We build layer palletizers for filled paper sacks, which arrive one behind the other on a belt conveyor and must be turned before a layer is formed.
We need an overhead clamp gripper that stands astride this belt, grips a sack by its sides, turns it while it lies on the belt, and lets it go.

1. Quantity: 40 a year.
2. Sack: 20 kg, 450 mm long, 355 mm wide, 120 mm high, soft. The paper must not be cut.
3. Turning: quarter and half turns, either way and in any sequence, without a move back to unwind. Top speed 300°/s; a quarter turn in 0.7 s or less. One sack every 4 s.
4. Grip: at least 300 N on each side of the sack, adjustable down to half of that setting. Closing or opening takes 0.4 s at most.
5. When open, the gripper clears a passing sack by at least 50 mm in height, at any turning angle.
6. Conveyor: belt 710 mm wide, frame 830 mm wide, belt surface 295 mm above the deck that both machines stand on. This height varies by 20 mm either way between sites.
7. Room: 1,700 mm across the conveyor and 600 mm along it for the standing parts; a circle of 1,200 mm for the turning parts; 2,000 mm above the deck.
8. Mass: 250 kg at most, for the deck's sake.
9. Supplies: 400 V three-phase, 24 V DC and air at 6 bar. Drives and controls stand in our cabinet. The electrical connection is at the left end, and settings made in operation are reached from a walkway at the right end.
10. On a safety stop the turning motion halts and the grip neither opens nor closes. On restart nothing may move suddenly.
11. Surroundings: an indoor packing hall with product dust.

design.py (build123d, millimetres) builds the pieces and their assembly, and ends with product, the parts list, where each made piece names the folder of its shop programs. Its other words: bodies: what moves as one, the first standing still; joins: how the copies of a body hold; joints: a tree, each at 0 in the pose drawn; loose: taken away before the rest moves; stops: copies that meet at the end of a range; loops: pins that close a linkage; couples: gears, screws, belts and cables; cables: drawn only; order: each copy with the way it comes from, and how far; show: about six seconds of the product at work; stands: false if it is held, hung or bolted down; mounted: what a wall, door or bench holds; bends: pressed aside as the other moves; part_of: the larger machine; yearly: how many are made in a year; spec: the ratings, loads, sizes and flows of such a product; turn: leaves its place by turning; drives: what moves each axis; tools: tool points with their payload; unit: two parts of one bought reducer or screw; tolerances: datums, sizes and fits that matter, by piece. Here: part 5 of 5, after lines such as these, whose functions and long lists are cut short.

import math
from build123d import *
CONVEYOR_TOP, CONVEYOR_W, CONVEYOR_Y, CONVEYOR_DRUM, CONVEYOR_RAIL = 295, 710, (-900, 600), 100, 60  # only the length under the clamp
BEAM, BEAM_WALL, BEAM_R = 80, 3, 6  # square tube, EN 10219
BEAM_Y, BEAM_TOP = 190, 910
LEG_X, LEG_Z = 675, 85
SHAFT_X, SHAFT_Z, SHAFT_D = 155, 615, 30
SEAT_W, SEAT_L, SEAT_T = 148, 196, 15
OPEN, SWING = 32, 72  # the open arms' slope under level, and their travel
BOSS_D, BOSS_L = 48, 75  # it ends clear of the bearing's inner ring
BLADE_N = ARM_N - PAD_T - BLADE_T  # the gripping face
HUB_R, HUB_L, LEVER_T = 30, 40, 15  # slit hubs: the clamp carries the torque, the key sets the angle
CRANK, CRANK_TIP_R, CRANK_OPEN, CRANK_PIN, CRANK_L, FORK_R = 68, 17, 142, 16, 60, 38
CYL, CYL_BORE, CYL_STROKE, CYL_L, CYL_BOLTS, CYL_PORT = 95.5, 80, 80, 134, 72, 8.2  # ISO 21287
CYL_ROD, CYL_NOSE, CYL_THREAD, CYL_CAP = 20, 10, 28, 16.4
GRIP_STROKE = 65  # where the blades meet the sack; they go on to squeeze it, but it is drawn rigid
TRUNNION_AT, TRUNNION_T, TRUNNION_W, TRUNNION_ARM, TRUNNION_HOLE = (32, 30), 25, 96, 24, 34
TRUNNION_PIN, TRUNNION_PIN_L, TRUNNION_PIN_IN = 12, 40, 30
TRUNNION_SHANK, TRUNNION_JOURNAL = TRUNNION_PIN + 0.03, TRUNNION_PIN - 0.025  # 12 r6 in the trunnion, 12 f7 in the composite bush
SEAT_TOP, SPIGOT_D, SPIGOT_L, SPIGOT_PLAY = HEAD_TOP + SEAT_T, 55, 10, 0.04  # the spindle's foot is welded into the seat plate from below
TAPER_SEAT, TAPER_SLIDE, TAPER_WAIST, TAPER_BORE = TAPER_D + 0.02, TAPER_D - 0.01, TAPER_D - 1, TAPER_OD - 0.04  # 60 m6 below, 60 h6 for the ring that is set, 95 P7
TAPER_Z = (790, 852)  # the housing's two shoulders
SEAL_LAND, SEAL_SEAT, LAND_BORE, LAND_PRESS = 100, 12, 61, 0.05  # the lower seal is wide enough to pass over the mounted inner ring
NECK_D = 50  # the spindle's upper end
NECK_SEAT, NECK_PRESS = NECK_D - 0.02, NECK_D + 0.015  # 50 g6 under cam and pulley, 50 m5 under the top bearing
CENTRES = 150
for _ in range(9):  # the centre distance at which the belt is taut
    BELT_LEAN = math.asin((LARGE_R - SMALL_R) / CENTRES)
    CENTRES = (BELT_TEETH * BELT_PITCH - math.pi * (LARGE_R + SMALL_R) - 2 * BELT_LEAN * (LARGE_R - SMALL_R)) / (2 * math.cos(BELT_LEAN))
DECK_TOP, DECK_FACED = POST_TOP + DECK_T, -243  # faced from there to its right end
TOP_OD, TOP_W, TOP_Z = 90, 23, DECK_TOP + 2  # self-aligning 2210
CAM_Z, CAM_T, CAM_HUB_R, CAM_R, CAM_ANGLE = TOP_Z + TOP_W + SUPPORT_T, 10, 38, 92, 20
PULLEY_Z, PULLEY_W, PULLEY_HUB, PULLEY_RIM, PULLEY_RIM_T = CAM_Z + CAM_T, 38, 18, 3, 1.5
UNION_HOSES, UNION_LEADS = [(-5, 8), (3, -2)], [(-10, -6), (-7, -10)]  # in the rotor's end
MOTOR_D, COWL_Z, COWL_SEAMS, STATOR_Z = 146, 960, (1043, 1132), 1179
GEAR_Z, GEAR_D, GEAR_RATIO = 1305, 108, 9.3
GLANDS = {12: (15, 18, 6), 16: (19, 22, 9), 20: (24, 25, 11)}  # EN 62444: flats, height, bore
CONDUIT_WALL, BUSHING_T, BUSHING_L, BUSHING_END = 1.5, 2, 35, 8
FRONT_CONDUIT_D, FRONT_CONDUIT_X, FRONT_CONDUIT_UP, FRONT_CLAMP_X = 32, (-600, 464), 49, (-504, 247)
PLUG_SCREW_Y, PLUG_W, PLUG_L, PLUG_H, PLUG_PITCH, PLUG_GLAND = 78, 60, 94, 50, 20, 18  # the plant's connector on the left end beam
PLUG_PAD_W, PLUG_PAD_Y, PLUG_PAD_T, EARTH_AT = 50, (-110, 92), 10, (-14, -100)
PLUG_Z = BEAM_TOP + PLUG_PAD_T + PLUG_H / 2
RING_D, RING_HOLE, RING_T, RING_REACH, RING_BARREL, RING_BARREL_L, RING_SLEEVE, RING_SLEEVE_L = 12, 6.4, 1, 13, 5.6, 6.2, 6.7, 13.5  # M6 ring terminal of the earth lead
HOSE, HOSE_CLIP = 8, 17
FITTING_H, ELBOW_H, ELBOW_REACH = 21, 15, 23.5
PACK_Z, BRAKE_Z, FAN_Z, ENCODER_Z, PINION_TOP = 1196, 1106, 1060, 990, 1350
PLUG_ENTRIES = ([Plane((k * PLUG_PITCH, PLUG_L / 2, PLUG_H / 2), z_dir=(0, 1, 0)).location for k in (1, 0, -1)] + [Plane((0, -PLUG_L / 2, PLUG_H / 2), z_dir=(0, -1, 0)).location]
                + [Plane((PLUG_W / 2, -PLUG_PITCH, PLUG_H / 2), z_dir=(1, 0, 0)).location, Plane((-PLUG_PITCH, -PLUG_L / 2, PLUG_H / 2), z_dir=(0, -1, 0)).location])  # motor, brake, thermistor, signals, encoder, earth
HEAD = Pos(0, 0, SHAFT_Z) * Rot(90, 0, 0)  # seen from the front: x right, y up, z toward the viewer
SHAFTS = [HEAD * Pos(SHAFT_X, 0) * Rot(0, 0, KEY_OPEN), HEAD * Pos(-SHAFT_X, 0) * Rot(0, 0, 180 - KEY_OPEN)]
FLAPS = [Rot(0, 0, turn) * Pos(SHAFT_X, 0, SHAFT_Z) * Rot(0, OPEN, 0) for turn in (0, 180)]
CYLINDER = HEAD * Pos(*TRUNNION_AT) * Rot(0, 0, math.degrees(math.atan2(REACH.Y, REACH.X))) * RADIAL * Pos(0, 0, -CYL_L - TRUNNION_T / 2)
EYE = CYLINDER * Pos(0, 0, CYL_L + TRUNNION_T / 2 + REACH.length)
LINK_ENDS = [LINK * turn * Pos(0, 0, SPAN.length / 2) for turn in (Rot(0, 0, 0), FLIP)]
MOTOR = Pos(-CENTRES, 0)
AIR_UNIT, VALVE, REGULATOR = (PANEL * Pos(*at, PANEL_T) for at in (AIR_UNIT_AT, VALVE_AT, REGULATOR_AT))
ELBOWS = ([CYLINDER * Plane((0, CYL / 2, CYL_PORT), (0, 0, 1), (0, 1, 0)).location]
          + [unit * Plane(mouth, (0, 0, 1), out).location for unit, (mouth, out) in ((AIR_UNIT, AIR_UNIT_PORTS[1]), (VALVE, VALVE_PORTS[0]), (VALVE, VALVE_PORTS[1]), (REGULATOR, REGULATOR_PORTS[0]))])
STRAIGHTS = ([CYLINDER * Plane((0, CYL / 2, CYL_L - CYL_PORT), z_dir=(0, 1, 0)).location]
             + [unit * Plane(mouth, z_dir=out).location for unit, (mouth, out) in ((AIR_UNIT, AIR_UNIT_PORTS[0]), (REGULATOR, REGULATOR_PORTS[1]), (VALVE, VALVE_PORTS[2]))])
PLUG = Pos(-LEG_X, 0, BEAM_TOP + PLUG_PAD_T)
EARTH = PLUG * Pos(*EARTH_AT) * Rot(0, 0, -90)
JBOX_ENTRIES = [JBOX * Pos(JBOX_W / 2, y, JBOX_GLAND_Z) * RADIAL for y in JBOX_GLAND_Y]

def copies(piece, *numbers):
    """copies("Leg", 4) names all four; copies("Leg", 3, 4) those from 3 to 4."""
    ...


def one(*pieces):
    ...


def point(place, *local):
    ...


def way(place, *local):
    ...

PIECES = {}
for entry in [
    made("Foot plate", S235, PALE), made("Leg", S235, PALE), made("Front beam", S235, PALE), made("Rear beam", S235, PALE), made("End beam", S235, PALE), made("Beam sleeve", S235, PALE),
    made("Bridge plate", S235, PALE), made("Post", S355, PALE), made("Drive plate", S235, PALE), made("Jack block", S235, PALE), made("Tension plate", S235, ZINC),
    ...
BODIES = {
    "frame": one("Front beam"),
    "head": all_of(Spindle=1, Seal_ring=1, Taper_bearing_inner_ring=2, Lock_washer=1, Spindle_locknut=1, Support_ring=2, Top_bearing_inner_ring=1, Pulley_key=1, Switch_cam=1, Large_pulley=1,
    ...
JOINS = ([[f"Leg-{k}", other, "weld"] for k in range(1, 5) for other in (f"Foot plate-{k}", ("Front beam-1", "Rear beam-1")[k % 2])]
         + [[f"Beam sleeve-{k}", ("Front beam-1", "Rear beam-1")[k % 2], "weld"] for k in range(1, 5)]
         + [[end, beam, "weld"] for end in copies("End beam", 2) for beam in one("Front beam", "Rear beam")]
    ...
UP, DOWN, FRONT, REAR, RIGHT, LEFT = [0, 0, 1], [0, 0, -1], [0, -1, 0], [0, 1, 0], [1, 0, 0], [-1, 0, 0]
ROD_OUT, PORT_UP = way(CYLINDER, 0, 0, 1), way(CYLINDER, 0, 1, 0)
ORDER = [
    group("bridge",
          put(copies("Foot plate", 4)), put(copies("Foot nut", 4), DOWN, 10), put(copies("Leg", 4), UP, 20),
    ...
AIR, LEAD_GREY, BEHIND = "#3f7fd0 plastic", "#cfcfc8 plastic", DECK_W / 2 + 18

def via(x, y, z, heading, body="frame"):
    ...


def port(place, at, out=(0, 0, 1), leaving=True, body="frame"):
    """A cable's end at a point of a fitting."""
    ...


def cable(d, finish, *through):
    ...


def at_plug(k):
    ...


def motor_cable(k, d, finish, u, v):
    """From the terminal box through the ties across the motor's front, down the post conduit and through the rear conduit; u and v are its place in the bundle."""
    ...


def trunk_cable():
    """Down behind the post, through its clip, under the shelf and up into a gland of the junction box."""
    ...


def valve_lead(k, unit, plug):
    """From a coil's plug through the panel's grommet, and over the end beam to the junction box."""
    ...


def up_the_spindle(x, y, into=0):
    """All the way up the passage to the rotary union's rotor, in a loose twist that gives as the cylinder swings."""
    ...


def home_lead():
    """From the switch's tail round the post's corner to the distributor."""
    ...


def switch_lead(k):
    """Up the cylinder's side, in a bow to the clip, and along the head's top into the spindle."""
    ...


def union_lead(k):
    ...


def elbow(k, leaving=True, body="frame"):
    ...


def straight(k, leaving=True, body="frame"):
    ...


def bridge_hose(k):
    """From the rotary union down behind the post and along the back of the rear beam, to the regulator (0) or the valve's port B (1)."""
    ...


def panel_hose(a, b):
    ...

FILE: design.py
# The inverter, the 24 V supply, the controller and the two-channel stop relay stand in the plant's cabinet with their breaker and fuses; all reach the base connector.
# 400 V 3~ from the inverter, 1.9 A rated, 3 A peak: motor, by the pale 4 x 1.5 shielded cable, whose earth core ends in its terminal box.
# Earth: the frame has its own 4 mm2 lead from the connector to the screw on the connector pad.
# 24 V DC, 1.0 A from the stop relay's brake output: brake, by its 2 x 0.75 cable. Inverter's thermistor input: the thin motor lead.
# 24 V DC, 0.1 A from the inverter's encoder input: encoder, by its own shielded cable.
# 24 V DC, 0.5 A through the 12 x 0.34 signal cable and the junction box: two cylinder switches through the slip ring, and the home switch (inputs, by the distributor);
# the clamp valve's two coils, 3 W, and the soft-start and dump valve, 2.5 W (outputs).
# The head turns without end, so nothing winds up: it is homed either way round to its one flag.
# Air, 6 bar, from the plant's hose into the service unit, then the clamp valve; its port A closes the flaps through the regulator, port B opens them. Both pass the rotary union.
# Head and flaps run inside the plant's guarded cell, and the air panel is worked from outside it. Stop buttons and doors take the inverter's torque off, drop the brake,
# dump the supply and let the clamp valve go to its closed middle: the flaps stay where they are, on the air in the cylinder, which the valve's overrides let out for service.
# On a restart the valve is set to open first, and the soft-start valve then raises the pressure slowly, so that the flaps creep to their stop even with empty chambers.
CABLES = [
    motor_cable(0, 10, "#d8d2b4 plastic", -4.5, -2.5), motor_cable(1, 7, LEAD_GREY, 5.5, -2.5), motor_cable(2, 5, LEAD_GREY, 1.5, 6),
    cable(6, LEAD_GREY, via(-CENTRES - 29, 0, ENCODER_Z + 10, LEFT), via(-CENTRES - MOTOR_D / 2, 0, ENCODER_Z + 10, LEFT), via(-CENTRES - 100, -12, ENCODER_Z - 18, (0, -0.3, -1)),
          via(-CENTRES - 65, -60, BEAM_TOP + 10, (0.3, -1, -0.6)), via(-CENTRES - 130, BEAM / 2 + 4 - BEAM_Y, BEAM_TOP - 20, LEFT), via(160 - LEG_X, BEAM / 2 + 4 - BEAM_Y, BEAM_TOP - 20, LEFT),
          via(100 - LEG_X, -80, BEAM_TOP + 10, (-0.2, 1, 0.35)), via(PLUG_W / 2 + PLUG_GLAND - LEG_X + 4, -PLUG_PITCH, PLUG_Z, LEFT), at_plug(4)),
    cable(8, "black rubber", port(JBOX_ENTRIES[0], (0, 0, -10)), port(JBOX_ENTRIES[0], (0, 0, GLANDS[16][1])), via(FRONT_CONDUIT_X[1] + 50, -90, BEAM_TOP + 25, FRONT),
          via(FRONT_CONDUIT_X[1] + BUSHING_END, -BEAM_Y, BEAM_TOP + FRONT_CONDUIT_UP, LEFT), via(FRONT_CONDUIT_X[0] - BUSHING_END, -BEAM_Y, BEAM_TOP + FRONT_CONDUIT_UP, LEFT),
          via(-LEG_X, 70 - BEAM_Y, PLUG_Z, REAR), at_plug(3)),
    cable(4, "#9fbf2a plastic", port(EARTH, (RING_REACH + RING_BARREL_L - 0.8, 0, RING_BARREL / 2), (1, 0, 0)), port(EARTH, (RING_REACH + RING_SLEEVE_L + 10, 0, RING_BARREL / 2), (1, 0, 0)),
          via(EARTH_AT[0] - 4 - LEG_X, EARTH_AT[1] - 52, PLUG_Z - 7, UP), via(-PLUG_PITCH - LEG_X, EARTH_AT[1] - 35, PLUG_Z + 8, REAR), port(PLUG * PLUG_ENTRIES[5], (0, 0, PLUG_GLAND + 4), leaving=False), at_plug(5)),
    switch_lead(0), switch_lead(1), union_lead(0), union_lead(1), home_lead(), trunk_cable(), valve_lead(2, AIR_UNIT, (40, 0, 68)), valve_lead(3, VALVE, (0, 63, 47)),
    panel_hose(1, 2), panel_hose(3, 4), bridge_hose(0), bridge_hose(1),
    cable(HOSE, AIR, *elbow(0, body="cylinder"), ["cylinder", point(CYLINDER, 5, CYL / 2 + ELBOW_H, 90), ROD_OUT], *up_the_spindle(*UNION_HOSES[0], 12)),
    cable(HOSE, AIR, *straight(0, body="cylinder"), *up_the_spindle(*UNION_HOSES[1], 12)),
]

PISTON_FORCE = round(0.6 * math.pi * CYL_BORE ** 2 / 4)


def hub_fit(d, length):
    return {"general": "ISO 2768-mK", "features": [{"at": [0, 0, length / 2], "d": d, "size": "H7"}]}


TOLERANCES = {
    "Spindle": {"general": "ISO 2768-mK", "datums": [[-(SPIGOT_D + LAND_BORE) / 4, 0, SEAT_TOP], [-TAPER_SEAT / 2, 0, TAPER_Z[0] - 10]],  # its seats are drawn in the middle of their bands
                "features": [{"at": [-d / 2, 0, z], "size": band} for d, z, band in ((TAPER_SEAT, TAPER_Z[0] - 10, "js6"), (TAPER_SLIDE, TAPER_Z[1] + 10, "js6"), (NECK_PRESS, TOP_Z + 10, "js5"), (NECK_SEAT, PULLEY_Z, "js6"))]},
    "Flap shaft": {"general": "ISO 2768-mK", "features": [{"at": [-SHAFT_D / 2, 0, 0], "size": "h7"}]},
    "Trunnion pin": {"general": "ISO 2768-mK",  # drawn in the middle of its bands
                     "features": [{"at": [-d / 2, 0, z], "size": band} for d, z, band in ((TRUNNION_SHANK, TRUNNION_PIN_IN / 2, "js6"), (TRUNNION_JOURNAL, (TRUNNION_PIN_IN + TRUNNION_PIN_L) / 2, "js7"))]},
    "Arm boss": hub_fit(SHAFT_D, BOSS_L), "Crank": hub_fit(SHAFT_D, CRANK_L), "Coupling lever": hub_fit(SHAFT_D, HUB_L), "Stop rocker": hub_fit(SHAFT_D, HUB_L),
    "Switch cam": hub_fit(NECK_D, CAM_T), "Seat plate": hub_fit(SPIGOT_D, SEAT_T),
}


def hinge(name, on, moves, at, axis, **more):
    return {"name": name, "type": "hinge", "on": on, "moves": moves, "at": at, "axis": axis, **more}


product = {
    "name": "Overhead bag turning clamp gripper",
    "yearly": 40,
    "part_of": "layer palletizer",
    "stands": False,
    "mounted": copies("Levelling foot", 4) + one("Conveyor frame"),
    "pieces": PIECES,
    "bodies": BODIES,
    "joins": JOINS,
    "joints": [
        hinge("turn", "frame", "head", [0, 0, TAPER_Z[0]], UP),
        hinge("gear output", "frame", "gear output", point(MOTOR, 0, 0, DECK_TOP), UP),
        hinge("motor rotor", "frame", "motor rotor", point(MOTOR, 0, 0, PACK_Z), UP),
        hinge("cylinder pivot", "head", "cylinder", point(HEAD, *TRUNNION_AT), REAR),
        {"name": "clamp", "type": "slide", "on": "cylinder", "moves": "piston", "at": point(CYLINDER, 0, 0, CYL_L), "axis": ROD_OUT, "range": [0, CYL_STROKE]},
        hinge("right flap", "head", "right flap", point(SHAFTS[0]), REAR),
        hinge("left flap", "head", "left flap", point(SHAFTS[1]), FRONT),
        hinge("coupling rod", "right flap", "coupling rod", point(LINK_ENDS[0]), REAR),
        {"name": "sack", "type": "turn-slide", "on": "frame", "moves": "sack", "at": [0, 0, CONVEYOR_TOP], "axis": FRONT, "about": UP, "range": {"slide": [0, 600], "turn": [-90, 90]}, "loose": True},  # the blades turn it and the belt carries it off
    ],
    "loops": [{"between": ["piston", "right flap"], "at": point(EYE), "axis": REAR}, {"between": ["coupling rod", "left flap"], "at": point(LINK_ENDS[1]), "axis": REAR}],
    "couples": [
        {"follows": "gear output", "drive": "turn", "between": one("Small pulley", "Large pulley"), "belt": "Toothed belt-1"},
        {"follows": "motor rotor", "drive": "gear output", "ratio": GEAR_RATIO, "between": one("Motor rotor", "Gearbox shaft"), "unit": True},
    ],
    "stops": [{"joint": "clamp", "at": stroke, "between": one("Cylinder rod", "Cylinder body")} for stroke in (0, CYL_STROKE)],  # the buffers take the flaps' speed and most of the thrust before the piston gets there
    "bends": [[f"Buffer-{n}", f"Stop rocker-{(n + 1) // 2}"] for n in range(1, 5)],
    "drives": [
        {"joint": "turn", "by": one("Motor stator", "Motor rotor"), "rated": 120, "peak": 190, "speed": 300, "brake": True},  # through gearbox and belt, 27.9:1
        {"joint": "clamp", "by": one("Cylinder body", "Cylinder rod"), "rated": PISTON_FORCE, "peak": PISTON_FORCE, "speed": 230},
    ],
    "tools": [{"on": "Right jaw blade-1", "at": point(FLAPS[0], 260, 0, BLADE_N), "payload_kg": 20}],  # the sack is turned lying on the belt, not lifted
    "tolerances": TOLERANCES,
    "cables": CABLES,
    "order": ORDER,
    "show": [
        {"move": {"clamp": GRIP_STROKE}, "seconds": 1},
        {"move": {"turn": 90, "sack.turn": 90}, "seconds": 1.5},
        {"move": {"clamp": 0}, "seconds": 1},
        {"move": {"sack.slide": 600}, "seconds": 1},
        {"move": {"turn": 0}, "seconds": 1.5},
    ],
    "spec": {
        "grams": 207000,
        "volts": 400,
        "watts": 750,
        "work": [{"drive": "clamp", "by": "fluid", "out": "right flap", "travel": SWING, "newtons": 150000, "rated": PISTON_FORCE}],  # N mm: 75 N m on each flap
        "loads": [{"on": f"{hand} jaw blade-1", "newtons": 390, "way": way(flap, 0, 0, 1), "at": point(flap, 250, 0, BLADE_N)} for hand, flap in zip(("Right", "Left"), FLAPS)]
                 + [{"joint": "turn", "newton_metres": 120}, {"in": "Cylinder body-1", "bar": 6}],
        "flows": [{"of": "air", "bar": 6, "bore": 4, "in": mouth, "out": point(CYLINDER, 0, CYL / 2 - 18, z)}
                  for mouth, z in ((point(ELBOWS[0], ELBOW_REACH - 3, 0, ELBOW_H), CYL_CAP - 2), (point(STRAIGHTS[0], 0, 0, FITTING_H - 3), CYL_L - CYL_CAP - 5))],
    },
}
